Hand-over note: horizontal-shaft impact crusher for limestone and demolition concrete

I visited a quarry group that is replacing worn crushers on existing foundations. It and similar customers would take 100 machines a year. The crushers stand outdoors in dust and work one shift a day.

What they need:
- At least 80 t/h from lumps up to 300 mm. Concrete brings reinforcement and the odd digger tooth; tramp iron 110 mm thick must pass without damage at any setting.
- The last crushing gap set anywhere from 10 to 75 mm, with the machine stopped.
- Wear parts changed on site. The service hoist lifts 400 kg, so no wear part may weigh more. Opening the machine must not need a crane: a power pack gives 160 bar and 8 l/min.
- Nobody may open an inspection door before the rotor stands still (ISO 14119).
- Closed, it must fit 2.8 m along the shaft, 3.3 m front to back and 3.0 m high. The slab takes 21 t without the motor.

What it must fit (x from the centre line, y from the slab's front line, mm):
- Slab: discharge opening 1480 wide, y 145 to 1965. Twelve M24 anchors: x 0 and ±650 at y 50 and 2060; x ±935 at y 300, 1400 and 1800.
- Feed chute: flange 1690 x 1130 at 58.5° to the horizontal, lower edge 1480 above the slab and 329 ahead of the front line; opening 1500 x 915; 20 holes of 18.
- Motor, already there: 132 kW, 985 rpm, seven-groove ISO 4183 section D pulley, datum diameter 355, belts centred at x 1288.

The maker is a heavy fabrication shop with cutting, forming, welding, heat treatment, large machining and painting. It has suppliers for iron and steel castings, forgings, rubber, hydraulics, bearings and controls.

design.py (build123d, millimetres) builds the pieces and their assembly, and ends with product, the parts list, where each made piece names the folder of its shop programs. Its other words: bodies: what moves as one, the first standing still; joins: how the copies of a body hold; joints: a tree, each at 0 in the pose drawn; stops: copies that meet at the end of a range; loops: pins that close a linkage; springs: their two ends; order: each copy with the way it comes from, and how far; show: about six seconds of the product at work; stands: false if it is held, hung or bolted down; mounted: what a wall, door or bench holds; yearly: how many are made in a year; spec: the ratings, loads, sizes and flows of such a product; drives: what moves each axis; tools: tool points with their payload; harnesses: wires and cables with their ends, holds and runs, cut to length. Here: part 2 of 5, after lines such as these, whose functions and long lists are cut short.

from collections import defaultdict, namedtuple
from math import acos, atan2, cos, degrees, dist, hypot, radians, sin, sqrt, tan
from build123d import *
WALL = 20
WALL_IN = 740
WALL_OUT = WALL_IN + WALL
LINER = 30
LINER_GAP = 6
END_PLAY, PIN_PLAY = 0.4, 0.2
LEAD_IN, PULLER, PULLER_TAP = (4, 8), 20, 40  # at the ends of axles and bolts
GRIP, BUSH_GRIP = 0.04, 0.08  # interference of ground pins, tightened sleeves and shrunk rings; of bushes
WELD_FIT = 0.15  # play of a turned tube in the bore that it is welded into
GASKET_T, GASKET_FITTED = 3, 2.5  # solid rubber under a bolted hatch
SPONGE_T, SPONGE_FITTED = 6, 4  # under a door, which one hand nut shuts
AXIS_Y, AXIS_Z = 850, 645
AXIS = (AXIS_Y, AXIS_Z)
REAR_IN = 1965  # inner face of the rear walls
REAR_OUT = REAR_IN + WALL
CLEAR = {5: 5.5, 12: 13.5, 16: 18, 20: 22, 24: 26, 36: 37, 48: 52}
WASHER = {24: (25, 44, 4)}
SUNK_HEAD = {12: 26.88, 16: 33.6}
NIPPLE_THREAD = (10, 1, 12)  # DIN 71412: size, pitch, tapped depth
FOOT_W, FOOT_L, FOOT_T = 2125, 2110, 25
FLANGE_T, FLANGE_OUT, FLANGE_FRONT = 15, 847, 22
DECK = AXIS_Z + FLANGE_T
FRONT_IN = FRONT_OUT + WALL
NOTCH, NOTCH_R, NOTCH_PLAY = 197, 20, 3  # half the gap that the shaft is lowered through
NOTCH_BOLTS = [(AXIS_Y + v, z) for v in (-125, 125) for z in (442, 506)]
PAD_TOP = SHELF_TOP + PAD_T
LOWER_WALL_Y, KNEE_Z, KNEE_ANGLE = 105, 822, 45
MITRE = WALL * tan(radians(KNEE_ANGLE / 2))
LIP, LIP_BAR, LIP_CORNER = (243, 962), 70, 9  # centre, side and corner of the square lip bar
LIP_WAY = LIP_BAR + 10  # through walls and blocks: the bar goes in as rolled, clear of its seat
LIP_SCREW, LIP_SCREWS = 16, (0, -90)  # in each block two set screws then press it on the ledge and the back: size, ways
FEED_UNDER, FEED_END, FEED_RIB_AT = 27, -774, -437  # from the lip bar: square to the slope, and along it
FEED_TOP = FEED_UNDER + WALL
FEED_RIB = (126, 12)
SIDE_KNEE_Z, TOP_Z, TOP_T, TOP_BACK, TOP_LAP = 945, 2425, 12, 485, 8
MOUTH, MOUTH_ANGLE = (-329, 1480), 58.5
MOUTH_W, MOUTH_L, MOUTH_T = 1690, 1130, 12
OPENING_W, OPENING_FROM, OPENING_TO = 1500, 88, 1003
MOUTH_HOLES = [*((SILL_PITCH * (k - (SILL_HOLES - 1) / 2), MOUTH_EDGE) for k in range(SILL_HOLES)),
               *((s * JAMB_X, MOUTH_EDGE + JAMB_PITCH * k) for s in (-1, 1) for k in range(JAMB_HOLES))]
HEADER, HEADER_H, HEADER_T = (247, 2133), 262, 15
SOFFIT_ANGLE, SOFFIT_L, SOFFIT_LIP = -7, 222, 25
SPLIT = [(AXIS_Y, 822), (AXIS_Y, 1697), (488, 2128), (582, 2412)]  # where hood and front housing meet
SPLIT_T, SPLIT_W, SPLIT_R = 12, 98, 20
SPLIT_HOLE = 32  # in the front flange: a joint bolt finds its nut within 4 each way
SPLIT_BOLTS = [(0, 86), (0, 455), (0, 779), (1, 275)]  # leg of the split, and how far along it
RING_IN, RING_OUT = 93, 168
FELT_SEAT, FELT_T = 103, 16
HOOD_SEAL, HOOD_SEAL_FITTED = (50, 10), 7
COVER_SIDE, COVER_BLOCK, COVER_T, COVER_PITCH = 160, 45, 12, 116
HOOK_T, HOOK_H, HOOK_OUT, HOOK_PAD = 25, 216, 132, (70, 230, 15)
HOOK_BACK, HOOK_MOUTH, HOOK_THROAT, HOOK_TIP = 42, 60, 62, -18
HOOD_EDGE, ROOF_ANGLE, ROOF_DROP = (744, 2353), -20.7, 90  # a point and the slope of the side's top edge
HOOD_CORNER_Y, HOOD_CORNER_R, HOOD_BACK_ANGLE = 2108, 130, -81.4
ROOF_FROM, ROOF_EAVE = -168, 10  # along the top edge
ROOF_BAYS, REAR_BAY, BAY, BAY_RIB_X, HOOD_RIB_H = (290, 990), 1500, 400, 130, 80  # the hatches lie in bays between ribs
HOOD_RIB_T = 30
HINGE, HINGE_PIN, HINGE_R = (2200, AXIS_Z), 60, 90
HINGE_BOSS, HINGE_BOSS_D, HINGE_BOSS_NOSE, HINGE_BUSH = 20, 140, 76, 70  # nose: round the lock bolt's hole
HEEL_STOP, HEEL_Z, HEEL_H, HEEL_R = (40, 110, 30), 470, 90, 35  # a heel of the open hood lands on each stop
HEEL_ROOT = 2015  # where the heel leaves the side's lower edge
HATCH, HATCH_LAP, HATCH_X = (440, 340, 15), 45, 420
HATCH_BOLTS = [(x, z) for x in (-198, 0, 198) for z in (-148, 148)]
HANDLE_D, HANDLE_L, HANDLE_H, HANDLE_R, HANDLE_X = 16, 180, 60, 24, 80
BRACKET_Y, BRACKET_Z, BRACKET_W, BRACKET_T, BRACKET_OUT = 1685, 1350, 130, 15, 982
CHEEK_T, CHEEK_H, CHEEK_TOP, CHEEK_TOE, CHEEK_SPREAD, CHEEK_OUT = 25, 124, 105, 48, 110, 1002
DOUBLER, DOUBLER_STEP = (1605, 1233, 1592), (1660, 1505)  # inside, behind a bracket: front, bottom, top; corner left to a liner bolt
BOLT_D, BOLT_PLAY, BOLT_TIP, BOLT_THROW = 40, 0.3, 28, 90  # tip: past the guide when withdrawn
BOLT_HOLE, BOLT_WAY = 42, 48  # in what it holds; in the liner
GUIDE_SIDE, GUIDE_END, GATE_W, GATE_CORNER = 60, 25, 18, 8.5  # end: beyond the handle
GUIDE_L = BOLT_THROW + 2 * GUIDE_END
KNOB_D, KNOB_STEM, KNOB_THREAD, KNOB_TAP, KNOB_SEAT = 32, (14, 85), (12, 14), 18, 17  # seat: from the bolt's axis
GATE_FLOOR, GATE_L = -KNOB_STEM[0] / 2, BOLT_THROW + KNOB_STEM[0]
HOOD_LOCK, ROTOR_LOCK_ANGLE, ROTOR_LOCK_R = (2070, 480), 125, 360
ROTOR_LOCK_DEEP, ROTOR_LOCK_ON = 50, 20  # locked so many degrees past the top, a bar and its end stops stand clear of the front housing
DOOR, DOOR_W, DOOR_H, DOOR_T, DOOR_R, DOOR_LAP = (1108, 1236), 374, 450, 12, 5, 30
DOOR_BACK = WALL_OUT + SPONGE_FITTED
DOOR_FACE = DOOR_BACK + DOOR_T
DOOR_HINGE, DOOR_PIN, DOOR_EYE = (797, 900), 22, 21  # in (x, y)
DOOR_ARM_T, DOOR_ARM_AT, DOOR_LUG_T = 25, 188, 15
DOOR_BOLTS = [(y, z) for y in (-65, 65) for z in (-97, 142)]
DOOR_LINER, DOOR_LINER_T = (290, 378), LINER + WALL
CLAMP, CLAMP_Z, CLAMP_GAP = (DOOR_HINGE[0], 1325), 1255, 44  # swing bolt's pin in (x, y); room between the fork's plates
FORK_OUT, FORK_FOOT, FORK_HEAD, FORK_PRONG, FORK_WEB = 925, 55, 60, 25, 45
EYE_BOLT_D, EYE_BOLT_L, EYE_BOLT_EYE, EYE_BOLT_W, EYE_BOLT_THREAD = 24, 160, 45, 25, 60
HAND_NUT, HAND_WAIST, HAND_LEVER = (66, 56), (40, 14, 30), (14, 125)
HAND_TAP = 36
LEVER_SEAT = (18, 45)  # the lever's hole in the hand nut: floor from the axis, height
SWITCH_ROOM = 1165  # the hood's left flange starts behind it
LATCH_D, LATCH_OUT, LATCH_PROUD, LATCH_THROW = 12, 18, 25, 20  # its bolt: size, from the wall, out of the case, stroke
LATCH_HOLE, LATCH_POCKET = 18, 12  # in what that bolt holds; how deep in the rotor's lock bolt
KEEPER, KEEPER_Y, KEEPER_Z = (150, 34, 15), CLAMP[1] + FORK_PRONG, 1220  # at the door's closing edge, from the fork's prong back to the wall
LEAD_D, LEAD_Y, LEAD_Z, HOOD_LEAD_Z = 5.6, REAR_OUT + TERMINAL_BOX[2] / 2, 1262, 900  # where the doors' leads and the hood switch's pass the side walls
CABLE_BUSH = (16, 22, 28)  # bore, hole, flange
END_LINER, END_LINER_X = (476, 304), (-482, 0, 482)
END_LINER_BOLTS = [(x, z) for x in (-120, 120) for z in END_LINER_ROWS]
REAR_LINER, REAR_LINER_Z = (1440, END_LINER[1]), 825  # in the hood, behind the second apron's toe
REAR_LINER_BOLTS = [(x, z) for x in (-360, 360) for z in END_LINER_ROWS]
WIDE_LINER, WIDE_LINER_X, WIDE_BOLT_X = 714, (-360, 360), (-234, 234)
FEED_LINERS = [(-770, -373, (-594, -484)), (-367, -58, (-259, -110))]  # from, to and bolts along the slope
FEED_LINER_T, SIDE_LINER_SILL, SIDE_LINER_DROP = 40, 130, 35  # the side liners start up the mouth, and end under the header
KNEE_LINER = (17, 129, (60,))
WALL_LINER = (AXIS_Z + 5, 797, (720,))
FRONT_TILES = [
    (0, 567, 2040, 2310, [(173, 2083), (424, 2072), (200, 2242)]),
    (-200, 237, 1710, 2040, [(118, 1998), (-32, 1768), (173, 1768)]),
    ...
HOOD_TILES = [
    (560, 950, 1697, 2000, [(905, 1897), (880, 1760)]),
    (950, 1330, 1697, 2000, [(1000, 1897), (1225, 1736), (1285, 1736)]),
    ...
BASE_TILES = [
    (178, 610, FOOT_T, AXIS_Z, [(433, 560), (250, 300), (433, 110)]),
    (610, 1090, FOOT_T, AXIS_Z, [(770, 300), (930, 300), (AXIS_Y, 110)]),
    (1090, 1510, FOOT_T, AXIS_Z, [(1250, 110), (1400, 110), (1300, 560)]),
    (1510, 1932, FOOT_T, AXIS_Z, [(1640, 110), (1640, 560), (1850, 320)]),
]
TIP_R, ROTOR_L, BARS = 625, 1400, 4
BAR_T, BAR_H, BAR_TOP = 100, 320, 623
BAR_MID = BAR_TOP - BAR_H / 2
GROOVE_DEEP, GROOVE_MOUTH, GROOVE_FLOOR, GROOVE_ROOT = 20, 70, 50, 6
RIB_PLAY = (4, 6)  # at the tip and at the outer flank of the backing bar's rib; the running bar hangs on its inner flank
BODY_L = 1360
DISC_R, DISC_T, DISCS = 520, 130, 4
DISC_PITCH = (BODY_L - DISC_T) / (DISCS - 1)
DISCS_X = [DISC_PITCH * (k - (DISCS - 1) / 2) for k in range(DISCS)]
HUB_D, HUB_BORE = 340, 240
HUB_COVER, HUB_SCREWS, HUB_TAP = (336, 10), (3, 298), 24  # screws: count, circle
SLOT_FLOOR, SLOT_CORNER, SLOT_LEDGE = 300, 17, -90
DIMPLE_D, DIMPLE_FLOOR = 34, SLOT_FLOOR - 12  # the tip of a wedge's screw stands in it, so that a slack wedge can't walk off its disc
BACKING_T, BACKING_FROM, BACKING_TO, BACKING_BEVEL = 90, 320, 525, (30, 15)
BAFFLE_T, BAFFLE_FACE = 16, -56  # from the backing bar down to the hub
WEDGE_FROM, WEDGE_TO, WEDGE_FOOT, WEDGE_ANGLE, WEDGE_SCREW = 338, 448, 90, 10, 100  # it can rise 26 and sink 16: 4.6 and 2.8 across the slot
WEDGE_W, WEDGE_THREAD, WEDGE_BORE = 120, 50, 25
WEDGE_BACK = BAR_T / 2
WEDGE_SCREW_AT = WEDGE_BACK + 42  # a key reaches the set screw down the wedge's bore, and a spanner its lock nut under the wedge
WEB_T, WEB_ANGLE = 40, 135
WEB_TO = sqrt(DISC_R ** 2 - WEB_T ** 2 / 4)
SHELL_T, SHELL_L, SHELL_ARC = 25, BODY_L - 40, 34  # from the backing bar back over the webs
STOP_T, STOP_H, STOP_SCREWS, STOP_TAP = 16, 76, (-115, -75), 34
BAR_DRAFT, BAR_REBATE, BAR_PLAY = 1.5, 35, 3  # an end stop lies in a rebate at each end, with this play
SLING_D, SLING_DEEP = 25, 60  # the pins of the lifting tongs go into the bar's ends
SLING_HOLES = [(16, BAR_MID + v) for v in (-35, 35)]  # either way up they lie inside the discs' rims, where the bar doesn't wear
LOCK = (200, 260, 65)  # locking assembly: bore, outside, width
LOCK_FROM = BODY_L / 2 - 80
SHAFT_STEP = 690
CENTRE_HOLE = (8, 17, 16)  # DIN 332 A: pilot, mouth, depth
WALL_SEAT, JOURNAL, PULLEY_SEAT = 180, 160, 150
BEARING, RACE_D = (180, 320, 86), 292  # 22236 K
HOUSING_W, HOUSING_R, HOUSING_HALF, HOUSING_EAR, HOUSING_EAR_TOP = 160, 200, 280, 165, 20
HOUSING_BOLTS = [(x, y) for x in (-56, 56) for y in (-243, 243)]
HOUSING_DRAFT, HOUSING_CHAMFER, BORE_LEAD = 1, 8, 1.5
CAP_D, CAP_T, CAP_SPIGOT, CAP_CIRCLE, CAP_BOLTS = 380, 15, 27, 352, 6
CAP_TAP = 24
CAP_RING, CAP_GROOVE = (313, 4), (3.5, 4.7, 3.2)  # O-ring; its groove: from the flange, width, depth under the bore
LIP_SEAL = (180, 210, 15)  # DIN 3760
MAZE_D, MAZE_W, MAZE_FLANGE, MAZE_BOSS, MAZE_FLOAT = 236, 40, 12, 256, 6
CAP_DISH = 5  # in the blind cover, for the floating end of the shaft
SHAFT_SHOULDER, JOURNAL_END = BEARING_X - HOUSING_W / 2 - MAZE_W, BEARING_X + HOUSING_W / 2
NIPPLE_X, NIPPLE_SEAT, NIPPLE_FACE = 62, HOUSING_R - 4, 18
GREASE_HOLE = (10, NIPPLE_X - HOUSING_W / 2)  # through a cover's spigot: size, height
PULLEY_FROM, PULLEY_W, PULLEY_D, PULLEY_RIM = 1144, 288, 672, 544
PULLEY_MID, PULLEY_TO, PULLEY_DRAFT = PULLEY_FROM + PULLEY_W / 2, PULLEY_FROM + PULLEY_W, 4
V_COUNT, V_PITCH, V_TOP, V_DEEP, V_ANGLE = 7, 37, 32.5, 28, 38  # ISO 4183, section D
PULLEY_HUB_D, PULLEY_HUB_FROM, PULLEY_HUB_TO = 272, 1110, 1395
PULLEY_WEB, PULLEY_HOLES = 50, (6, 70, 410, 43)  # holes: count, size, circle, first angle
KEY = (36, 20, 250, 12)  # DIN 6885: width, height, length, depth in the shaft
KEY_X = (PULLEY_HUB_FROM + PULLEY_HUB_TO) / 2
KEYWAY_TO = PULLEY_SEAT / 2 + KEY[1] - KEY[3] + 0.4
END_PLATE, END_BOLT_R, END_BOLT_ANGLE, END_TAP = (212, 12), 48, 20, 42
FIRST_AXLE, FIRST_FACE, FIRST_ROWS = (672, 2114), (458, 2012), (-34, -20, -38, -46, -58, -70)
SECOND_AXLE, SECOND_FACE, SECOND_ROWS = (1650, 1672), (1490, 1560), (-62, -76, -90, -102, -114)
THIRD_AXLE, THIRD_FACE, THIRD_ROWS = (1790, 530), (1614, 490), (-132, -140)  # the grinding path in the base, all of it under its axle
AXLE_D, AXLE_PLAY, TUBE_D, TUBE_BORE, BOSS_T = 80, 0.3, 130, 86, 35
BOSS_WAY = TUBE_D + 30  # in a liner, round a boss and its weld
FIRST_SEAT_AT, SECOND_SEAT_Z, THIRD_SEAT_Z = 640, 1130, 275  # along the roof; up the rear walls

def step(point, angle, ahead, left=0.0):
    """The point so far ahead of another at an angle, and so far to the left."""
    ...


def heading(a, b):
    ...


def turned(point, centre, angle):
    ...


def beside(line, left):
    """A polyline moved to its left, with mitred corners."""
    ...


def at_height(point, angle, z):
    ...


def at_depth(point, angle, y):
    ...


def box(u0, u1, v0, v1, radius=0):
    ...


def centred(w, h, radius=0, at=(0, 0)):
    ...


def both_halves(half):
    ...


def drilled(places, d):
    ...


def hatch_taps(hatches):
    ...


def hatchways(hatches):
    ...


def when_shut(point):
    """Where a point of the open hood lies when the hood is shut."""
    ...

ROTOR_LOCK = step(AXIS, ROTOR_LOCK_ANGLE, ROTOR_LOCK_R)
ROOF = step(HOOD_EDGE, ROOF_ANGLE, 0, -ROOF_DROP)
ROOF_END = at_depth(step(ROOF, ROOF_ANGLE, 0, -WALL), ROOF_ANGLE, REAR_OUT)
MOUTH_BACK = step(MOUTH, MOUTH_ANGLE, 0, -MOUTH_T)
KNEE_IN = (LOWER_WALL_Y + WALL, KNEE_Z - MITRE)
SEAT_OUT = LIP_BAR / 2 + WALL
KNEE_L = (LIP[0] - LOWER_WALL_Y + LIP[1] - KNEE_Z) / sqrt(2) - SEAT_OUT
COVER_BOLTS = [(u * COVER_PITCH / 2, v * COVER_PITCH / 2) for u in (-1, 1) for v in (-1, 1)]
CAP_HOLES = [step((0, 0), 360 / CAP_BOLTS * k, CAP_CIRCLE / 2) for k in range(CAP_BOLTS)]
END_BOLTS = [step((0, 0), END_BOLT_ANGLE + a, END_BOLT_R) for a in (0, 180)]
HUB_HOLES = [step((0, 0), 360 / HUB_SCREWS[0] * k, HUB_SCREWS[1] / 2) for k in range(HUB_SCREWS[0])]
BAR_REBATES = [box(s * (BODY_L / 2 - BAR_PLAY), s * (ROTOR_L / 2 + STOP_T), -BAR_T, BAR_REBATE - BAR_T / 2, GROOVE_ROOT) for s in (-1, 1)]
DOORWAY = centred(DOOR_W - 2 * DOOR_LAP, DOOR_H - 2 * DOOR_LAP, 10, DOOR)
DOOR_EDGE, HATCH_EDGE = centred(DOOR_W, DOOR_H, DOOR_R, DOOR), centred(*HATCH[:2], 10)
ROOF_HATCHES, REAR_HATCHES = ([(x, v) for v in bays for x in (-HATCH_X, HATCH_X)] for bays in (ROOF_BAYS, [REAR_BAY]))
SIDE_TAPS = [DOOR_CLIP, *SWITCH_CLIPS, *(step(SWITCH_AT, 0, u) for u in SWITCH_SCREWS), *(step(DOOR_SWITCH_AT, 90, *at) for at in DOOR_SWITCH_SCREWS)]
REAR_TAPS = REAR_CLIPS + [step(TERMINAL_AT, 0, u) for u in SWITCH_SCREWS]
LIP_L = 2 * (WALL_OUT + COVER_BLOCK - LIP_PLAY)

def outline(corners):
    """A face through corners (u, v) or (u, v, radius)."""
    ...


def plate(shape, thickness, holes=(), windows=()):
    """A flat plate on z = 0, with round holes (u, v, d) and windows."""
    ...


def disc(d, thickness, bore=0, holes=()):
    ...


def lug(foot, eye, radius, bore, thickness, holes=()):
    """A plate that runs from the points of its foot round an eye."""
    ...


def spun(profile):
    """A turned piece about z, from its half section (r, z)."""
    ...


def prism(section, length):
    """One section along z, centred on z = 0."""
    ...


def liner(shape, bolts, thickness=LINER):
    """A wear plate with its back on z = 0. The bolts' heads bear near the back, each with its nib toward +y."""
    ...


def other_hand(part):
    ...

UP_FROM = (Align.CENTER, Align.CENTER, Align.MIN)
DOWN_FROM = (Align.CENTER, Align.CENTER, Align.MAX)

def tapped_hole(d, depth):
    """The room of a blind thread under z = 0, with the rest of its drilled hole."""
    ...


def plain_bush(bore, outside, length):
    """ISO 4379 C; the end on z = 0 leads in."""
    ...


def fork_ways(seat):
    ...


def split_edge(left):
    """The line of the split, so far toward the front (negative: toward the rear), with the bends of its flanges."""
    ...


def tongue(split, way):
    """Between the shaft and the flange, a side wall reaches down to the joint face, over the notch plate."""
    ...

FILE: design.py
def wide_bolts(rows):
    return [(x + u, v) for x in WIDE_LINER_X for u in WIDE_BOLT_X for v in rows]


def mitred_wall(start, end, rows, knee):
    """A wall plate whose outer face is z = WALL; its end at y = knee is mitred."""
    blank = plate(box(-WALL_IN, WALL_IN, start, end), WALL, drilled(wide_bolts(rows), CLEAR[20]))
    back = MITRE if knee == start else -MITRE
    bevel = outline([(knee, WALL), (knee, 0), (knee + back, 0)])
    with BuildPart() as piece:
        add(blank)
        with BuildSketch(Plane.YZ):
            add(bevel)
        extrude(amount=WALL_IN, both=True, mode=Mode.SUBTRACT)
    return piece.part


def make_lower_wall():
    return mitred_wall(DECK, KNEE_Z, WALL_LINER[2], KNEE_Z)


def make_knee_wall():
    return mitred_wall(-MITRE, KNEE_L - MITRE, KNEE_LINER[2], -MITRE)


def make_lip_back():
    return plate(box(-WALL_IN, WALL_IN, -SEAT_OUT, FEED_TOP), WALL)


def make_lip_ledge():
    return plate(centred(2 * WALL_IN, LIP_BAR), WALL)


def with_puller_threads(bar, length):
    """A bar from wall to wall takes an eye bolt or a puller in each end."""
    tap = tapped_hole(PULLER, PULLER_TAP)
    with BuildPart() as piece:
        add(bar)
        with Locations(*[Plane((0, 0, s * length / 2), z_dir=(0, 0, s)) for s in (-1, 1)]):
            add(tap, mode=Mode.SUBTRACT)
    return piece.part


def make_lip_bar():
    return with_puller_threads(prism(centred(LIP_BAR, LIP_BAR, LIP_CORNER), LIP_L), LIP_L)


def make_feed_plate():
    bolts = wide_bolts([s for row in FEED_LINERS for s in row[2]])
    return plate(box(-WALL_IN, WALL_IN, FEED_END, -SEAT_OUT), WALL, drilled(bolts, CLEAR[20]))


def make_feed_rib():
    return plate(box(-WALL_IN, WALL_IN, -FEED_RIB[0], 0), FEED_RIB[1])


def make_mouth_flange():
    opening = box(-OPENING_W / 2, OPENING_W / 2, OPENING_FROM, OPENING_TO)
    return plate(box(-MOUTH_W / 2, MOUTH_W / 2, 0, MOUTH_L), MOUTH_T, drilled(MOUTH_HOLES, CLEAR[16]), [opening])


def make_top_plate():
    front, rear = at_height(MOUTH_BACK, MOUTH_ANGLE, TOP_Z + TOP_T)[0], SPLIT[3][0]
    return plate(both_halves([(MOUTH_W / 2, front), (MOUTH_W / 2, TOP_BACK), (WALL_IN + TOP_LAP, TOP_BACK), (WALL_IN + TOP_LAP, rear)]), TOP_T)


def make_seal_plate():
    """Closes the top of the joint; the hood's first rib shuts on its strip."""
    foot = step(ROOF, ROOF_ANGLE, ROOF_FROM - HOOD_SEAL_FITTED - SPLIT_T)
    return plate(box(-WALL_IN, WALL_IN, -WALL, dist(foot, at_height(foot, ROOF_ANGLE + 90, TOP_Z))), SPLIT_T)


def make_hood_seal():
    return plate(centred(2 * WALL_IN - 4, HOOD_SEAL[0], at=(0, HOOD_RIB_H / 2)), HOOD_SEAL[1])


def make_header():
    return plate(box(-WALL_IN, WALL_IN, 0, HEADER_H), HEADER_T)


def make_header_soffit():
    return plate(box(-WALL_IN, WALL_IN, 0, SOFFIT_L), HEADER_T)


SOFFIT = (HEADER[0] + HEADER_T, HEADER[1])
HEADER_BACK = step(SOFFIT, SOFFIT_ANGLE, SOFFIT_L - SOFFIT_LIP, HEADER_T)


def make_header_back():
    return plate(box(-WALL_IN, WALL_IN, HEADER_BACK[1], TOP_Z), HEADER_T)


def split_bolts():
    """Each joint bolt's place on the split, and the slope of the split there."""
    return [(step(SPLIT[leg], heading(*SPLIT[leg:leg + 2]), far), heading(*SPLIT[leg:leg + 2])) for leg, far in SPLIT_BOLTS]


def split_flange(left, hole):
    """A flat bar bent twice, drawn in (y, z)."""
    blank = prism(split_edge(0) + split_edge(left)[::-1], SPLIT_W)
    with BuildPart() as piece:
        add(blank)
        with Locations(*[Plane((*at, 0), z_dir=(*step((0, 0), angle, 0, 1), 0)) for at, angle in split_bolts()]):
            Cylinder(hole / 2, 3 * SPLIT_T, mode=Mode.SUBTRACT)
    return piece.part


def make_housing_joint_flange():
    return split_flange(SPLIT_T, SPLIT_HOLE)


def quarter_ring(inside, outside, corner):
    with BuildPart() as piece:
        with BuildSketch():
            Circle(outside)
            Circle(inside, mode=Mode.SUBTRACT)
            with Locations(corner):
                Rectangle(outside, outside, align=Align.MIN, mode=Mode.INTERSECT)
        extrude(amount=WALL)
    return piece.part


def make_shaft_collar():
    return quarter_ring(RING_IN, RING_OUT, (1, FLANGE_T))


def make_shaft_felt():
    """Keeps the dust in where the shaft passes the wall."""
    return quarter_ring(FELT_SEAT - FELT_T, FELT_SEAT, (0.25, 0.25))


def lip_screws():
    """Where they enter a lip block."""
    return [Rot(0, 0, angle) * Pos(COVER_SIDE / 2, 0, COVER_BLOCK / 2) * Rot(0, 90, 0) for angle in LIP_SCREWS]


def make_lip_block():
    blank = plate(centred(COVER_SIDE, COVER_SIDE, 4), COVER_BLOCK, drilled(COVER_BOLTS, 16), [centred(LIP_WAY, LIP_WAY, LIP_CORNER)])
    with BuildPart() as piece:
        add(blank)
        with Locations(*lip_screws()):
            Hole(LIP_SCREW / 2, COVER_SIDE / 2)
    return piece.part


def make_square_cover():
    return plate(centred(COVER_SIDE, COVER_SIDE, 4), COVER_T, drilled(COVER_BOLTS, CLEAR[16]))


def make_hook_pad():
    return plate(centred(*HOOK_PAD[:2], 8), HOOK_PAD[2])


def make_lifting_hook():
    half, bill, r = HOOK_H / 2, HOOK_BACK + HOOK_MOUTH, HOOK_MOUTH / 2 - 2
    return plate([(0, -half), (HOOK_BACK, -half, 8), (HOOK_BACK, HOOK_THROAT, r), (bill, HOOK_THROAT, r), (bill, HOOK_TIP, 6),
                  (HOOK_OUT, HOOK_TIP, 6), (HOOK_OUT, half, 14), (0, half)], HOOK_T)


# ---------------------------------------------------------------- hood
def make_hood_side():
    """Its rear edge runs on below the hinge, to a heel with the lock bolt's hole."""
    low, first, second, top = split_edge(-0.5)
    corner = at_depth(HOOD_EDGE, ROOF_ANGLE, HOOD_CORNER_Y)
    heel = [when_shut((REAR_OUT + HEEL_STOP[2], HEEL_Z + s * HEEL_H / 2)) for s in (1, -1)]
    shape = [*tongue(low[0], 1), (HEEL_ROOT, DECK, HEEL_R), *heel, (*at_height(corner, HOOD_BACK_ANGLE, heel[1][1]), HEEL_R),
             (*corner, HOOD_CORNER_R), at_depth(HOOD_EDGE, ROOF_ANGLE, top[0] + SPLIT_T), top, second, first]
    holes = [*drilled([b for tile in HOOD_TILES for b in tile[4]], CLEAR[20]), *drilled([FIRST_AXLE, SECOND_AXLE], AXLE_D), *drilled(SIDE_TAPS, 5),
             *((LEAD_Y, z, CABLE_BUSH[1]) for z in (LEAD_Z, HOOD_LEAD_Z)), (*HINGE, HINGE_BUSH), (*when_shut(HOOD_LOCK), BOLT_HOLE), (*AXIS, 2 * FELT_SEAT)]
    return plate(shape, WALL, holes, [DOORWAY])


def make_hood_joint_flange():
    return split_flange(-SPLIT_T, CLEAR[24])


def make_hood_flange():
    half = [(WALL_IN, REAR_IN), (WALL_IN, AXIS_Y + NOTCH), (FLANGE_OUT, AXIS_Y + NOTCH), (FLANGE_OUT, REAR_OUT)]
    return plate(both_halves(half), FLANGE_T, windows=[box(-FLANGE_OUT, -WALL_OUT, AXIS_Y, SWITCH_ROOM)])


def make_roof():
    length = dist(step(ROOF, ROOF_ANGLE, 0, -WALL), ROOF_END)
    holes = fork_ways(FIRST_SEAT_AT) + drilled(hatch_taps(ROOF_HATCHES), 16)
    return plate(box(-WALL_IN, WALL_IN, ROOF_FROM, round(length) + ROOF_EAVE), WALL, holes, hatchways(ROOF_HATCHES))


def make_rear_wall():
    bolts = drilled([(x, REAR_LINER_Z + z) for x, z in REAR_LINER_BOLTS], CLEAR[20])
    holes = fork_ways(SECOND_SEAT_Z) + bolts + drilled(hatch_taps(REAR_HATCHES), 16) + drilled(REAR_TAPS, 5)
    return plate(box(-WALL_IN, WALL_IN, DECK, ROOF_END[1]), WALL, holes, hatchways(REAR_HATCHES))


def make_hood_rib():
    return plate(box(-WALL_IN, WALL_IN, 0, HOOD_RIB_H), HOOD_RIB_T)


def make_bay_rib():
    return plate(box((HOOD_RIB_T - BAY) / 2, (BAY - HOOD_RIB_T) / 2, 0, HOOD_RIB_H), WALL)


def make_hinge_boss():
    """It runs on from the hinge round the lock bolt's hole, and backs the heel when the jacks push it on its stop."""
    lock, eye, nose = when_shut(HOOD_LOCK), HINGE_BOSS_D / 2, HINGE_BOSS_NOSE / 2
    way, flank = heading(HINGE, lock), degrees(acos((eye - nose) / dist(HINGE, lock)))
    web = outline([step(HINGE, way - flank, eye), step(lock, way - flank, nose), step(lock, way + flank, nose), step(HINGE, way + flank, eye)])
    with BuildSketch() as face:
        add(web)
        for centre, radius in ((HINGE, eye), (lock, nose)):
            with Locations(centre):
                Circle(radius)
    return plate(face.sketch, HINGE_BOSS, [(*HINGE, HINGE_BUSH), (*lock, BOLT_HOLE)])


def make_hinge_bush():
    return plain_bush(HINGE_PIN, HINGE_BUSH, WALL + 2 * HINGE_BOSS)


def make_axle_block():
    return plate(centred(COVER_SIDE, COVER_SIDE, 4), COVER_BLOCK, [*drilled(COVER_BOLTS, 16), (0, 0, AXLE_D)])


def make_axle_boss():
    return disc(TUBE_D, BOSS_T, AXLE_D)


def make_bracket_sole():
    return plate(box(WALL_OUT, BRACKET_OUT, -BRACKET_W / 2, BRACKET_W / 2), BRACKET_T)


def make_bracket_cheek():
    return plate([(WALL_OUT, 0), (CHEEK_OUT, 0), (CHEEK_OUT, CHEEK_TOE), (WALL_OUT + CHEEK_TOP, CHEEK_H), (WALL_OUT, CHEEK_H)], CHEEK_T)


def doubler_edge(gap=0):
    (front, bottom, top), (y, z) = DOUBLER, DOUBLER_STEP
    return beside([(REAR_IN, bottom), (front, bottom), (front, z), (y, z), (y, top), (REAR_IN, top)], gap)


def make_bracket_doubler():
    """Leads a stalled jack's bending from the side wall into the rear wall."""
    return plate(doubler_edge(), LINER)


def make_hatch():
    return plate(HATCH_EDGE, HATCH[2], drilled(HATCH_BOLTS, CLEAR[16]))


def make_hatch_gasket():
    return plate(HATCH_EDGE, GASKET_T, drilled(HATCH_BOLTS, CLEAR[16]), hatchways([(0, 0)]))


def make_hatch_handle():
    with BuildPart() as piece:
        with BuildLine(Plane.YZ):
            FilletPolyline((-HANDLE_L / 2, 0), (-HANDLE_L / 2, HANDLE_H), (HANDLE_L / 2, HANDLE_H), (HANDLE_L / 2, 0), radius=HANDLE_R)
        with BuildSketch():
            with Locations((0, -HANDLE_L / 2)):
                Circle(HANDLE_D / 2)
        sweep()
    return piece.part


# ---------------------------------------------------------------- side doors
def make_door():
    return plate(centred(DOOR_W, DOOR_H, DOOR_R), DOOR_T, drilled(DOOR_BOLTS, CLEAR[20]))


def make_door_gasket():
    return plate(DOOR_EDGE, SPONGE_T, windows=[DOORWAY])


def make_door_liner():
    return liner(centred(*DOOR_LINER, 10), DOOR_BOLTS, DOOR_LINER_T)


def make_door_arm():
    face, near, far = DOOR_FACE, DOOR[0] - DOOR_W / 2 + 8, DOOR[0] + DOOR_W / 2 - 20
    return lug([(face + 8, far), (face, far), (face, near)], DOOR_HINGE, DOOR_HINGE[0] - face, DOOR_PIN, DOOR_ARM_T)


def make_door_lug():
    reach = DOOR_HINGE[0] - WALL_OUT
    return lug([(-reach, 17), (-reach, -25)], (0, 0), DOOR_EYE, DOOR_PIN, DOOR_LUG_T)


def make_door_keeper():
    """Its hole is as far from the hinge as the fork that one pulls, and it swings out under the opened swing bolt."""
    return plate(box(DOOR_BACK, DOOR_BACK + KEEPER[0], -KEEPER[1] / 2, KEEPER[1] / 2, DOOR_R), KEEPER[2], [(WALL_OUT + LATCH_OUT, 0, LATCH_HOLE)])


def make_door_fork():
    face, edge, tip = DOOR_FACE, DOOR[0] + DOOR_W / 2 - DOOR_R, CLAMP[1] + FORK_PRONG
    return plate([(face, edge - FORK_FOOT), (FORK_OUT, tip - FORK_HEAD), (FORK_OUT, tip, DOOR_R), (FORK_OUT - FORK_HEAD, tip, DOOR_R),
                  (face + FORK_FOOT, edge, DOOR_LUG_T), (face, edge)], DOOR_LUG_T)


def make_fork_web():
    """Joins the fork's plates; the swing bolt lies against it."""
    return plate(box(FORK_OUT - FORK_WEB, FORK_OUT, -CLAMP_GAP / 2, CLAMP_GAP / 2), DOOR_LUG_T)


def make_hand_nut():
    (d, length), (waist, low, high), tap = HAND_NUT, HAND_WAIST, tapped_hole(EYE_BOLT_D, HAND_TAP)
    blank = spun([(0, 0), (d / 2, 0), (d / 2, low - 4), (waist / 2, low), (waist / 2, high), (d / 2 - 2, high + 4),
                  (d / 2 - 2, length - 2), (d / 2 - 4, length), (0, length)])
    with BuildPart() as piece:
        add(blank)
        add(tap, rotation=(180, 0, 0), mode=Mode.SUBTRACT)
        with Locations(Plane((LEVER_SEAT[0], 0, LEVER_SEAT[1]), z_dir=(1, 0, 0))):
            Cylinder(HAND_LEVER[0] / 2, d, align=UP_FROM, mode=Mode.SUBTRACT)
    return piece.part


def make_hand_lever():
    r, length = HAND_LEVER[0] / 2, HAND_LEVER[1] - LEVER_SEAT[0]
    return spun([(0, 0), (r - 1, 0), (r, 1), (r, length - 2), (r - 2, length), (0, length)])


def make_eye_bolt():
    """DIN 444: the eye's axis is z, the shank runs along x."""
    with BuildPart() as piece:
        Cylinder(EYE_BOLT_EYE / 2, EYE_BOLT_W)
        with Locations(Plane.YZ):
            Cylinder(EYE_BOLT_D / 2, EYE_BOLT_L, align=UP_FROM)
        Hole(DOOR_PIN / 2)
    return piece.part


# ---------------------------------------------------------------- service locks; z is the bolt's axis, and z = 0 the wall's face
def gate():
    """The handle's way in (y, z): along the guide, and down into a notch at each end."""
    half, out, r = GATE_W / 2, -GUIDE_SIDE, GATE_CORNER
    near, far = (GUIDE_L - GATE_L) / 2, (GUIDE_L + GATE_L) / 2
    return [(out, near), (half, near, r), (half, far, r), (out, far), (out, far - GATE_W), (-half, far - GATE_W), (-half, near + GATE_W), (out, near + GATE_W)]


def make_lock_guide():
    """The gate suits either hand. The hole on top takes the rotor lock's switch bolt; the hood locks are oiled through it."""
    block, way = plate(centred(GUIDE_SIDE, GUIDE_SIDE), GUIDE_L, [(0, 0, BOLT_D)]), outline(gate())
    with BuildPart() as piece:
        add(block)
        with BuildSketch(Plane.YZ.offset(GATE_FLOOR)):
            add(way)
        extrude(amount=GUIDE_SIDE, mode=Mode.SUBTRACT)
        with Locations(Plane((0, GUIDE_SIDE / 2, LATCH_OUT), z_dir=(0, 1, 0))):
            Hole(LATCH_HOLE / 2, GUIDE_SIDE / 2)
    return piece.part


def make_lock_bolt():
    """As withdrawn, with the handle's thread toward -y. Only then can a switch's bolt drop into the pocket on top."""
    r, (lead, run) = (BOLT_D - BOLT_PLAY) / 2, LEAD_IN
    blank = spun([(0, -BOLT_TIP), (r - lead, -BOLT_TIP), (r, run - BOLT_TIP), (r, GUIDE_L - 2), (r - 2, GUIDE_L), (0, GUIDE_L)])
    tap = tapped_hole(KNOB_THREAD[0], KNOB_TAP)
    with BuildPart() as piece:
        add(blank)
        with Locations(Plane((0, -KNOB_SEAT, GUIDE_L - GUIDE_END), z_dir=(0, -1, 0))):
            Cylinder(GATE_W / 2, r, align=UP_FROM, mode=Mode.SUBTRACT)
            add(tap, mode=Mode.SUBTRACT)
        with Locations(Plane((0, BOLT_D / 2, LATCH_OUT), z_dir=(0, 1, 0))):
            Hole(LATCH_HOLE / 2, LATCH_POCKET)
    return piece.part


def make_lock_handle():
    with BuildPart() as piece:
        Cylinder(KNOB_THREAD[0] / 2, KNOB_THREAD[1], align=DOWN_FROM)
        Cylinder(KNOB_STEM[0] / 2, KNOB_STEM[1], align=UP_FROM)
        with Locations((0, 0, KNOB_STEM[1])):
            Sphere(KNOB_D / 2)
    return piece.part


# ---------------------------------------------------------------- liners
def side_liner(area, tile, windows=()):
    """The part of a wall's lined area that lies in a tile's box, for the left wall."""
    y0, y1, z0, z1, bolts = tile
    half = LINER_GAP / 2
    faces = [outline(shape) for shape in (area, box(y0 + half, y1 - half, z0 + half, z1 - half), *windows)]
    with BuildSketch() as face:
        add(faces[0])
        add(faces[1], mode=Mode.INTERSECT)
        for window in faces[2:]:
            add(window, mode=Mode.SUBTRACT)
        for at, d in ((AXIS, 2 * RING_IN + 4), (THIRD_AXLE, BOSS_WAY), (ROTOR_LOCK, BOLT_WAY)):
            with Locations(at):
                Circle(d / 2, mode=Mode.SUBTRACT)
    return liner(face.sketch, bolts)

def front_liner(k):
    half = LINER_GAP / 2
    low, first, second, _ = beside(SPLIT, half)
    mouth = step(MOUTH_BACK, MOUTH_ANGLE, 0, -half)
    over_feed = FEED_TOP + FEED_LINER_T + half
    knee = step(KNEE_IN, KNEE_ANGLE, 0, -LINER - half)
    soffit = step(SOFFIT, SOFFIT_ANGLE, 0, -LINER_GAP)
    wall, header = KNEE_IN[0] + LINER + LINER_GAP + half, HEADER[0] - half
    area = [(wall, AXIS_Z), (low[0], AXIS_Z), first, at_height(first, heading(first, second), HEADER[1] - SIDE_LINER_DROP),
            at_depth(soffit, SOFFIT_ANGLE, header), at_depth(mouth, MOUTH_ANGLE, header), step(mouth, MOUTH_ANGLE, SIDE_LINER_SILL),
            step(knee, KNEE_ANGLE, KNEE_L - MITRE + SEAT_OUT + over_feed), at_depth(knee, KNEE_ANGLE, wall)]
    return side_liner(area, FRONT_TILES[k])


def hood_liner(k):
    low, first, second, _ = beside(SPLIT, -LINER_GAP / 2)
    doorway = box(DOORWAY[0][0], HOOD_TILES[2][1], HOOD_TILES[2][2], DOORWAY[2][1])
    return side_liner([(low[0], AXIS_Z), (REAR_IN, AXIS_Z), (REAR_IN, second[1]), second, first], HOOD_TILES[k], [doorway, doubler_edge(LINER_GAP)])


def base_liner(k, more=()):
    *bounds, bolts = BASE_TILES[k]
    return side_liner(box(FRONT_IN, REAR_IN, FOOT_T, AXIS_Z), (*bounds, [*bolts, *more]))


def make_left_front_liner_a():
    return front_liner(0)


def make_front_liner_a():
    return other_hand(make_left_front_liner_a())


def make_left_front_liner_b():
    return front_liner(1)


def make_front_liner_b():
    return other_hand(make_left_front_liner_b())


def make_left_front_liner_c():
    return front_liner(2)


def make_front_liner_c():
    return other_hand(make_left_front_liner_c())


def make_left_front_liner_d():
    return front_liner(3)


def make_front_liner_d():
    return other_hand(make_left_front_liner_d())


def make_left_front_liner_e():
    return front_liner(4)


def make_front_liner_e():
    return other_hand(make_left_front_liner_e())


def make_left_front_liner_f():
    return front_liner(5)


def make_front_liner_f():
    return other_hand(make_left_front_liner_f())


def make_left_front_liner_g():
    return front_liner(6)


def make_front_liner_g():
    return other_hand(make_left_front_liner_g())


def make_left_front_liner_h():
    return front_liner(7)


def make_front_liner_h():
    return other_hand(make_left_front_liner_h())


def make_left_front_liner_i():
    return front_liner(8)


def make_front_liner_i():
    return other_hand(make_left_front_liner_i())


def make_left_front_liner_j():
    return front_liner(9)


def make_front_liner_j():
    return other_hand(make_left_front_liner_j())


def make_left_hood_liner_a():
    return hood_liner(0)


def make_hood_liner_a():
    return other_hand(make_left_hood_liner_a())


def make_left_hood_liner_b():
    return hood_liner(1)


def make_hood_liner_b():
    return other_hand(make_left_hood_liner_b())


def make_left_hood_liner_c():
    return hood_liner(2)


def make_hood_liner_c():
    return other_hand(make_left_hood_liner_c())


def make_left_hood_liner_d():
    return hood_liner(3)


def make_hood_liner_d():
    return other_hand(make_left_hood_liner_d())


def make_left_hood_liner_e():
    return hood_liner(4)


def make_hood_liner_e():
    return other_hand(make_left_hood_liner_e())


def make_left_hood_liner_f():
    return hood_liner(5)


def make_hood_liner_f():
    return other_hand(make_left_hood_liner_f())


def make_left_hood_liner_g():
    return hood_liner(6)


def make_hood_liner_g():
    return other_hand(make_left_hood_liner_g())


def make_left_hood_liner_h():
    return hood_liner(7)


def make_hood_liner_h():
    return other_hand(make_left_hood_liner_h())


def make_left_base_liner_a():
    return base_liner(0)


def make_base_liner_a():
    return other_hand(make_left_base_liner_a())


def make_base_liner_b():
    return base_liner(1, NOTCH_BOLTS)


def make_left_base_liner_c():
    return base_liner(2)


def make_base_liner_c():
    return other_hand(make_left_base_liner_c())


def make_left_base_liner_d():
    return base_liner(3)


def make_base_liner_d():
    return other_hand(make_left_base_liner_d())


def make_end_liner():
    return liner(centred(*END_LINER), END_LINER_BOLTS)


def make_rear_liner():
    return liner(centred(*REAR_LINER), REAR_LINER_BOLTS)


def wide_liner(start, end, rows, thickness=LINER):
    return liner(box(-WIDE_LINER / 2, WIDE_LINER / 2, start, end), [(u, v) for u in WIDE_BOLT_X for v in rows], thickness)


def make_upper_feed_liner():
    return wide_liner(*FEED_LINERS[0], FEED_LINER_T)


def make_lower_feed_liner():
    return wide_liner(*FEED_LINERS[1], FEED_LINER_T)


def make_knee_liner():
    return wide_liner(*KNEE_LINER)


def make_wall_liner():
    return wide_liner(*WALL_LINER)


# ---------------------------------------------------------------- rotor; z is the shaft's axis
def make_shaft():
    body, wall, journal, seat = LOCK[0] / 2, WALL_SEAT / 2, JOURNAL / 2, (PULLEY_SEAT + GRIP) / 2
    tail, nose = 3 - JOURNAL_END, PULLEY_HUB_TO - 3
    middle = [(body, SHAFT_STEP - 3), (body - 3, SHAFT_STEP), (wall, SHAFT_STEP, 5), (wall, SHAFT_SHOULDER), (journal, SHAFT_SHOULDER, 2)]
    blank = spun([(0, tail), (journal - 3, tail), (journal, tail + 3), *[(r, -z, *f) for r, z, *f in middle[::-1]], *middle,
                  (journal, JOURNAL_END), (seat, JOURNAL_END, 1.5), (seat, nose - 3), (seat - 3, nose), (0, nose)])
    tap = tapped_hole(20, END_TAP)
    with BuildPart() as piece:
        add(blank)
        with BuildSketch(Plane((0, PULLEY_SEAT / 2 - KEY[3], KEY_X), x_dir=(0, 0, 1), z_dir=(0, 1, 0))):
            SlotOverall(KEY[2], KEY[0])
        extrude(amount=KEY[1], mode=Mode.SUBTRACT)
        with Locations(*[(u, v, nose) for u, v in END_BOLTS]):
            add(tap, mode=Mode.SUBTRACT)
        with Locations(Pos(0, 0, nose), Pos(0, 0, tail) * Rot(180, 0, 0)):
            CounterSinkHole(CENTRE_HOLE[0] / 2, CENTRE_HOLE[1] / 2, CENTRE_HOLE[2], 60)
    return piece.part


def make_hub_tube():
    half = [(HUB_BORE / 2, LOCK_FROM), (LOCK[1] / 2, LOCK_FROM), (LOCK[1] / 2, BODY_L / 2 - 2), (LOCK[1] / 2 + 2, BODY_L / 2),
            (HUB_D / 2, BODY_L / 2)]
    blank, tap = spun(half + [(r, -z) for r, z in half[::-1]]), tapped_hole(12, HUB_TAP)
    with BuildPart() as piece:
        add(blank)
        with Locations(*[Plane((u, v, s * BODY_L / 2), z_dir=(0, 0, s)) for u, v in HUB_HOLES for s in (-1, 1)]):
            add(tap, mode=Mode.SUBTRACT)
    return piece.part


def make_hub_cover():
    """Keeps the grit from a locking assembly; it is bedded in sealant."""
    blank = disc(*HUB_COVER, LOCK[0] + 1)
    with BuildPart() as piece:
        add(blank)
        with Locations(*[(u, v, HUB_COVER[1]) for u, v in HUB_HOLES]):
            CounterSinkHole(CLEAR[12] / 2, SUNK_HEAD[12] / 2, counter_sink_angle=90)
    return piece.part


def wedge_face(r):
    """The slot's leading wall, which leans in toward the rim."""
    return (WEDGE_BACK + WEDGE_FOOT - (r - WEDGE_FROM) * tan(radians(WEDGE_ANGLE)), r)


def rotor_slots():
    back = -BAR_T / 2 - BACKING_T
    slot = [(back, TIP_R), (back, BACKING_FROM, SLOT_CORNER), (SLOT_LEDGE, BACKING_FROM), (SLOT_LEDGE, SLOT_FLOOR, SLOT_CORNER),
            (*wedge_face(SLOT_FLOOR), SLOT_CORNER), wedge_face(TIP_R)]
    return [[(*turned(p[:2], (0, 0), 360 / BARS * k), *p[2:]) for p in slot] for k in range(BARS)]


def screw_dimples():
    return [Rot(0, 0, 360 / BARS * k) * Pos(WEDGE_SCREW_AT, SLOT_FLOOR, DISC_T / 2) * Rot(-90, 0, 0) for k in range(BARS)]


def make_rotor_disc():
    """Four blind holes take the lock bolt with a bar on top; four through holes take it with the bar past the top, or a sling."""
    with BuildSketch() as rim:
        Circle(DISC_R)
        with PolarLocations(ROTOR_LOCK_R, BARS, ROTOR_LOCK_ANGLE + ROTOR_LOCK_ON):
            Circle(BOLT_HOLE / 2, mode=Mode.SUBTRACT)
    blank = plate(rim.sketch, DISC_T, [(0, 0, HUB_D + WELD_FIT)], rotor_slots())
    with BuildPart() as piece:
        add(blank)
        with Locations(*screw_dimples()):
            Hole(DIMPLE_D / 2, SLOT_FLOOR - DIMPLE_FLOOR)
        with PolarLocations(ROTOR_LOCK_R, BARS, ROTOR_LOCK_ANGLE):
            Cylinder(BOLT_HOLE / 2, ROTOR_LOCK_DEEP, align=UP_FROM, mode=Mode.SUBTRACT)
    return piece.part


def make_rotor_shell():
    """Shields the discs' rims, and closes a box with backing bar, baffle, hub and webs."""
    with BuildPart() as piece:
        with BuildSketch(Plane.XZ):
            with Locations((DISC_R + SHELL_T / 2, 0)):
                Rectangle(SHELL_T, SHELL_L)
        revolve(axis=Axis.Z, revolution_arc=SHELL_ARC)
    return piece.part


def make_rotor_web():
    return plate(box(HUB_D / 2, WEB_TO, 0, DISC_PITCH - DISC_T), WEB_T)


def make_rotor_baffle():
    """Shuts the fines out of the boxes under a shell; it straddles the inner discs."""
    foot, end = sqrt(HUB_D ** 2 / 4 - BAFFLE_FACE ** 2), BODY_L / 2 - DISC_T
    half = (DISC_T + END_PLAY) / 2
    return plate(box(foot, BACKING_FROM, -end, end), BAFFLE_T, windows=[box(0, SLOT_FLOOR, x - half, x + half) for x in DISCS_X[1:-1]])


def key_rib(tip=0, flank=0):
    """The groove in a blow bar's back or, with play, the rib that lies in it, from the inside outward."""
    face, root = -BAR_T / 2, 0 if tip else GROOVE_ROOT
    deep, floor = face + GROOVE_DEEP - tip, GROOVE_FLOOR / 2 + tip * (GROOVE_MOUTH - GROOVE_FLOOR) / 2 / GROOVE_DEEP
    return [(face, BAR_MID - GROOVE_MOUTH / 2), (deep, BAR_MID - floor, root), (deep, BAR_MID + floor - flank, root), (face, BAR_MID + GROOVE_MOUTH / 2 - flank)]


def backing_section():
    face, back, heel = -BAR_T / 2, -BAR_T / 2 - BACKING_T, SLOT_CORNER + 1
    return [(back, BACKING_FROM + heel), (back + heel, BACKING_FROM), (face, BACKING_FROM), *key_rib(*RIB_PLAY), (face, BACKING_TO),
            (back + BACKING_BEVEL[0], BACKING_TO), (back, BACKING_TO - BACKING_BEVEL[1])]


def make_backing_bar():
    blank = prism(backing_section(), BODY_L)
    tap = tapped_hole(16, STOP_TAP)
    with BuildPart() as piece:
        add(blank)
        with Locations(*[Plane((u, BAR_MID, s * BODY_L / 2), z_dir=(0, 0, s)) for u in STOP_SCREWS for s in (-1, 1)]):
            add(tap, mode=Mode.SUBTRACT)
    return piece.part


def bar_casting(stock):
    """Parted at the striking face, with stock on the back."""
    with BuildPart() as piece:
        with BuildSketch(Plane.YZ.offset(BAR_T / 2)):
            with Locations((BAR_MID, 0)):
                Rectangle(BAR_H, ROTOR_L)
        extrude(amount=-BAR_T - stock, taper=BAR_DRAFT)
    return piece.part


def make_blow_bar():
    """Turned end for end, it gives a second edge. With its wedges out it leans on the backing bar, and is hoisted past the end stops."""
    casting, groove, rebates = bar_casting(0), prism(key_rib(), ROTOR_L), [outline(rebate) for rebate in BAR_REBATES]
    with BuildPart() as piece:
        add(casting)
        add(groove, mode=Mode.SUBTRACT)
        with BuildSketch(Plane.ZX):
            add(rebates)
        extrude(amount=TIP_R, mode=Mode.SUBTRACT)
        with Locations(*[Plane((*at, s * ROTOR_L / 2), z_dir=(0, 0, s)) for at in SLING_HOLES for s in (-1, 1)]):
            Hole(SLING_D / 2, SLING_DEEP)
    return piece.part


def make_wedge():
    blank = prism([(WEDGE_BACK, WEDGE_FROM), wedge_face(WEDGE_FROM), wedge_face(WEDGE_TO), (WEDGE_BACK, WEDGE_TO)], WEDGE_W)
    with BuildPart() as piece:
        add(blank)
        with Locations(Plane((WEDGE_SCREW_AT, WEDGE_TO, 0), z_dir=(0, 1, 0))):
            CounterBoreHole(12, WEDGE_BORE / 2, WEDGE_TO - WEDGE_FROM - WEDGE_THREAD)
    return piece.part


def make_end_stop():
    blank = plate(box(-BAR_T / 2 - BACKING_T, BAR_REBATE - BAR_T / 2 - BAR_PLAY, -STOP_H / 2, STOP_H / 2, 5), STOP_T)
    with BuildPart() as piece:
        add(blank)
        with Locations(*[(u, 0, STOP_T) for u in STOP_SCREWS]):
            CounterSinkHole(CLEAR[16] / 2, SUNK_HEAD[16] / 2, counter_sink_angle=90)
    return piece.part


def make_locking_assembly():
    bore, outside, width = LOCK
    ring = disc(outside + GRIP, width, bore - GRIP)
    with BuildPart() as piece:
        add(ring)
        with Locations((0, 0, width)):
            with PolarLocations((bore + outside) / 4, 18):
                Cylinder(10.5, 14, align=UP_FROM)
    return piece.part


def pulley_dish(side, stock=0):
    """One side as cast, from the hub's end over the web to the rim's."""
    hub, rim, web = PULLEY_HUB_D / 2, PULLEY_RIM / 2, PULLEY_MID + side * PULLEY_WEB / 2
    hub_end, rim_end = (PULLEY_HUB_TO, PULLEY_TO) if side > 0 else (PULLEY_HUB_FROM, PULLEY_FROM)
    return [(hub, hub_end + side * stock), (hub + PULLEY_DRAFT, web, 15), (rim - PULLEY_DRAFT, web, 15), (rim, rim_end + side * stock)]


def make_pulley():
    tip, bore = PULLEY_D / 2, PULLEY_SEAT / 2
    root = V_TOP / 2 - V_DEEP * tan(radians(V_ANGLE / 2))
    grooves = [(r, PULLEY_MID + V_PITCH * (k - (V_COUNT - 1) / 2) + z) for k in range(V_COUNT)
               for r, z in ((tip, -V_TOP / 2), (tip - V_DEEP, -root), (tip - V_DEEP, root), (tip, V_TOP / 2))]
    blank = spun([(bore, PULLEY_HUB_FROM + 2), (bore + 2, PULLEY_HUB_FROM), *pulley_dish(-1), (tip - 3, PULLEY_FROM), (tip, PULLEY_FROM + 3), *grooves,
                  (tip, PULLEY_TO - 3), (tip - 3, PULLEY_TO), *pulley_dish(1)[::-1], (bore, PULLEY_HUB_TO)])
    count, size, circle, first = PULLEY_HOLES
    with BuildPart() as piece:
        add(blank)
        with Locations((0, 0, PULLEY_MID)):
            with PolarLocations(circle / 2, count, first):
                Cylinder(size / 2, PULLEY_WEB + 2, mode=Mode.SUBTRACT)
        with Locations((0, 0, KEY_X)):
            Box(KEY[0], KEYWAY_TO, PULLEY_W, align=(Align.CENTER, Align.MIN, Align.CENTER), mode=Mode.SUBTRACT)
    return piece.part


def make_pulley_key():
    with BuildPart() as piece:
        with BuildSketch():
            SlotOverall(KEY[2], KEY[0])
        extrude(amount=KEY[1])
    return piece.part


def make_end_plate():
    return disc(*END_PLATE, holes=drilled(END_BOLTS, CLEAR[20]))


# ---------------------------------------------------------------- bearings; z points outward from the bearing's middle
def housing_casting(stock):
    """Ring and ears, with draft from the inner face, and stock on the faces, the feet and the ears."""
    slope = tan(radians(HOUSING_DRAFT))
    more, radius = stock + HOUSING_W * slope, HOUSING_R + stock * slope
    ears = [outline(box(s * (HOUSING_EAR - stock * slope), s * (HOUSING_HALF + more), PAD_TOP - AXIS_Z - more, HOUSING_EAR_TOP + 4 + stock * slope)) for s in (-1, 1)]
    with BuildPart() as piece:
        with BuildSketch(Plane.XY.offset(-HOUSING_W / 2 - stock)) as section:
            Circle(radius)
            add(ears)
            fillet([v for v in section.vertices() if abs(hypot(v.X, v.Y) - radius) < 0.1], 8)
        extrude(amount=HOUSING_W + 2 * stock, taper=HOUSING_DRAFT)
    return piece.part


def make_bearing_housing():
    casting, tap, half, bore = housing_casting(0), tapped_hole(12, CAP_TAP), HOUSING_W / 2, BEARING[1] / 2
    ends = outline(both_halves([(HOUSING_HALF - HOUSING_CHAMFER, -half), (HOUSING_HALF, HOUSING_CHAMFER - half),
                                (HOUSING_HALF, half - HOUSING_CHAMFER), (HOUSING_HALF - HOUSING_CHAMFER, half)]))
    seat = spun([(0, -half), (bore + BORE_LEAD, -half), (bore, BORE_LEAD - half), (bore, half - BORE_LEAD), (bore + BORE_LEAD, half), (0, half)])
    size, pitch, deep = NIPPLE_THREAD
    with BuildPart() as piece:
        add(casting)
        with BuildSketch(Plane.XZ.offset(AXIS_Z - PAD_TOP)):
            add(ends)
        extrude(amount=-3 * HOUSING_R, mode=Mode.INTERSECT)
        add(seat, mode=Mode.SUBTRACT)
        with Locations(*[Plane((y, HOUSING_EAR_TOP, x), z_dir=(0, 1, 0)) for x, y in HOUSING_BOLTS]):
            Hole(CLEAR[24] / 2)
            Cylinder(WASHER[24][1] / 2 + 0.5, 10, align=UP_FROM, mode=Mode.SUBTRACT)
        with Locations(*[Plane((u, v, s * half), z_dir=(0, 0, s)) for u, v in CAP_HOLES for s in (-1, 1)]):
            add(tap, mode=Mode.SUBTRACT)
        with Locations(*[Plane((0, NIPPLE_SEAT, x), z_dir=(0, 1, 0)) for x in (-NIPPLE_X, NIPPLE_X)]):
            Cylinder(NIPPLE_FACE / 2, 10, align=UP_FROM, mode=Mode.SUBTRACT)
            CounterBoreHole((size - pitch) / 2, size / 2, deep, NIPPLE_SEAT - bore + 2)
    return piece.part


def bearing_cover(middle):
    """Flange above z = 0, spigot below it, with a groove for its O-ring and a hole that lets the grease in."""
    spigot = BEARING[1] / 2 - 0.05
    near, far, floor = -CAP_GROOVE[0], -CAP_GROOVE[0] - CAP_GROOVE[1], BEARING[1] / 2 - CAP_GROOVE[2]
    blank = spun([(RACE_D / 2, 0), (RACE_D / 2, -CAP_SPIGOT), (spigot - 1, -CAP_SPIGOT), (spigot, 1 - CAP_SPIGOT),
                  (spigot, far), (floor, far), (floor, near), (spigot, near), (spigot, 0),
                  (CAP_D / 2, 0), (CAP_D / 2, CAP_T - 2), (CAP_D / 2 - 2, CAP_T), *middle])
    with BuildPart() as piece:
        add(blank)
        with Locations(*CAP_HOLES):
            Hole(CLEAR[12] / 2)
        with Locations(Plane((0, spigot, GREASE_HOLE[1]), z_dir=(0, 1, 0))):
            Hole(GREASE_HOLE[0] / 2, CAP_SPIGOT)
    return piece.part


def make_open_cover():
    """Its boss lies round the labyrinth ring's flange, and the lip seal sits behind it."""
    land, seat, width = LIP_SEAL
    boss, maze, bore = MAZE_BOSS / 2, MAZE_D / 2 + 0.5, land / 2 + 0.5
    top, floor = MAZE_W - 2, MAZE_W - MAZE_FLANGE - MAZE_FLOAT
    return bearing_cover([(boss, CAP_T), (boss, top), (maze, top), (maze, floor), (bore, floor), (bore, width),
                          (seat / 2, width), (seat / 2, 2), (seat / 2 + 0.7, 0)])


def make_blind_cover():
    return bearing_cover([(0, CAP_T), (0, CAP_DISH), (RACE_D / 2 - CAP_DISH, CAP_DISH)])


def make_cover_ring():
    with BuildPart() as piece:
        Torus(sum(CAP_RING) / 2, CAP_RING[1] / 2)
    return piece.part
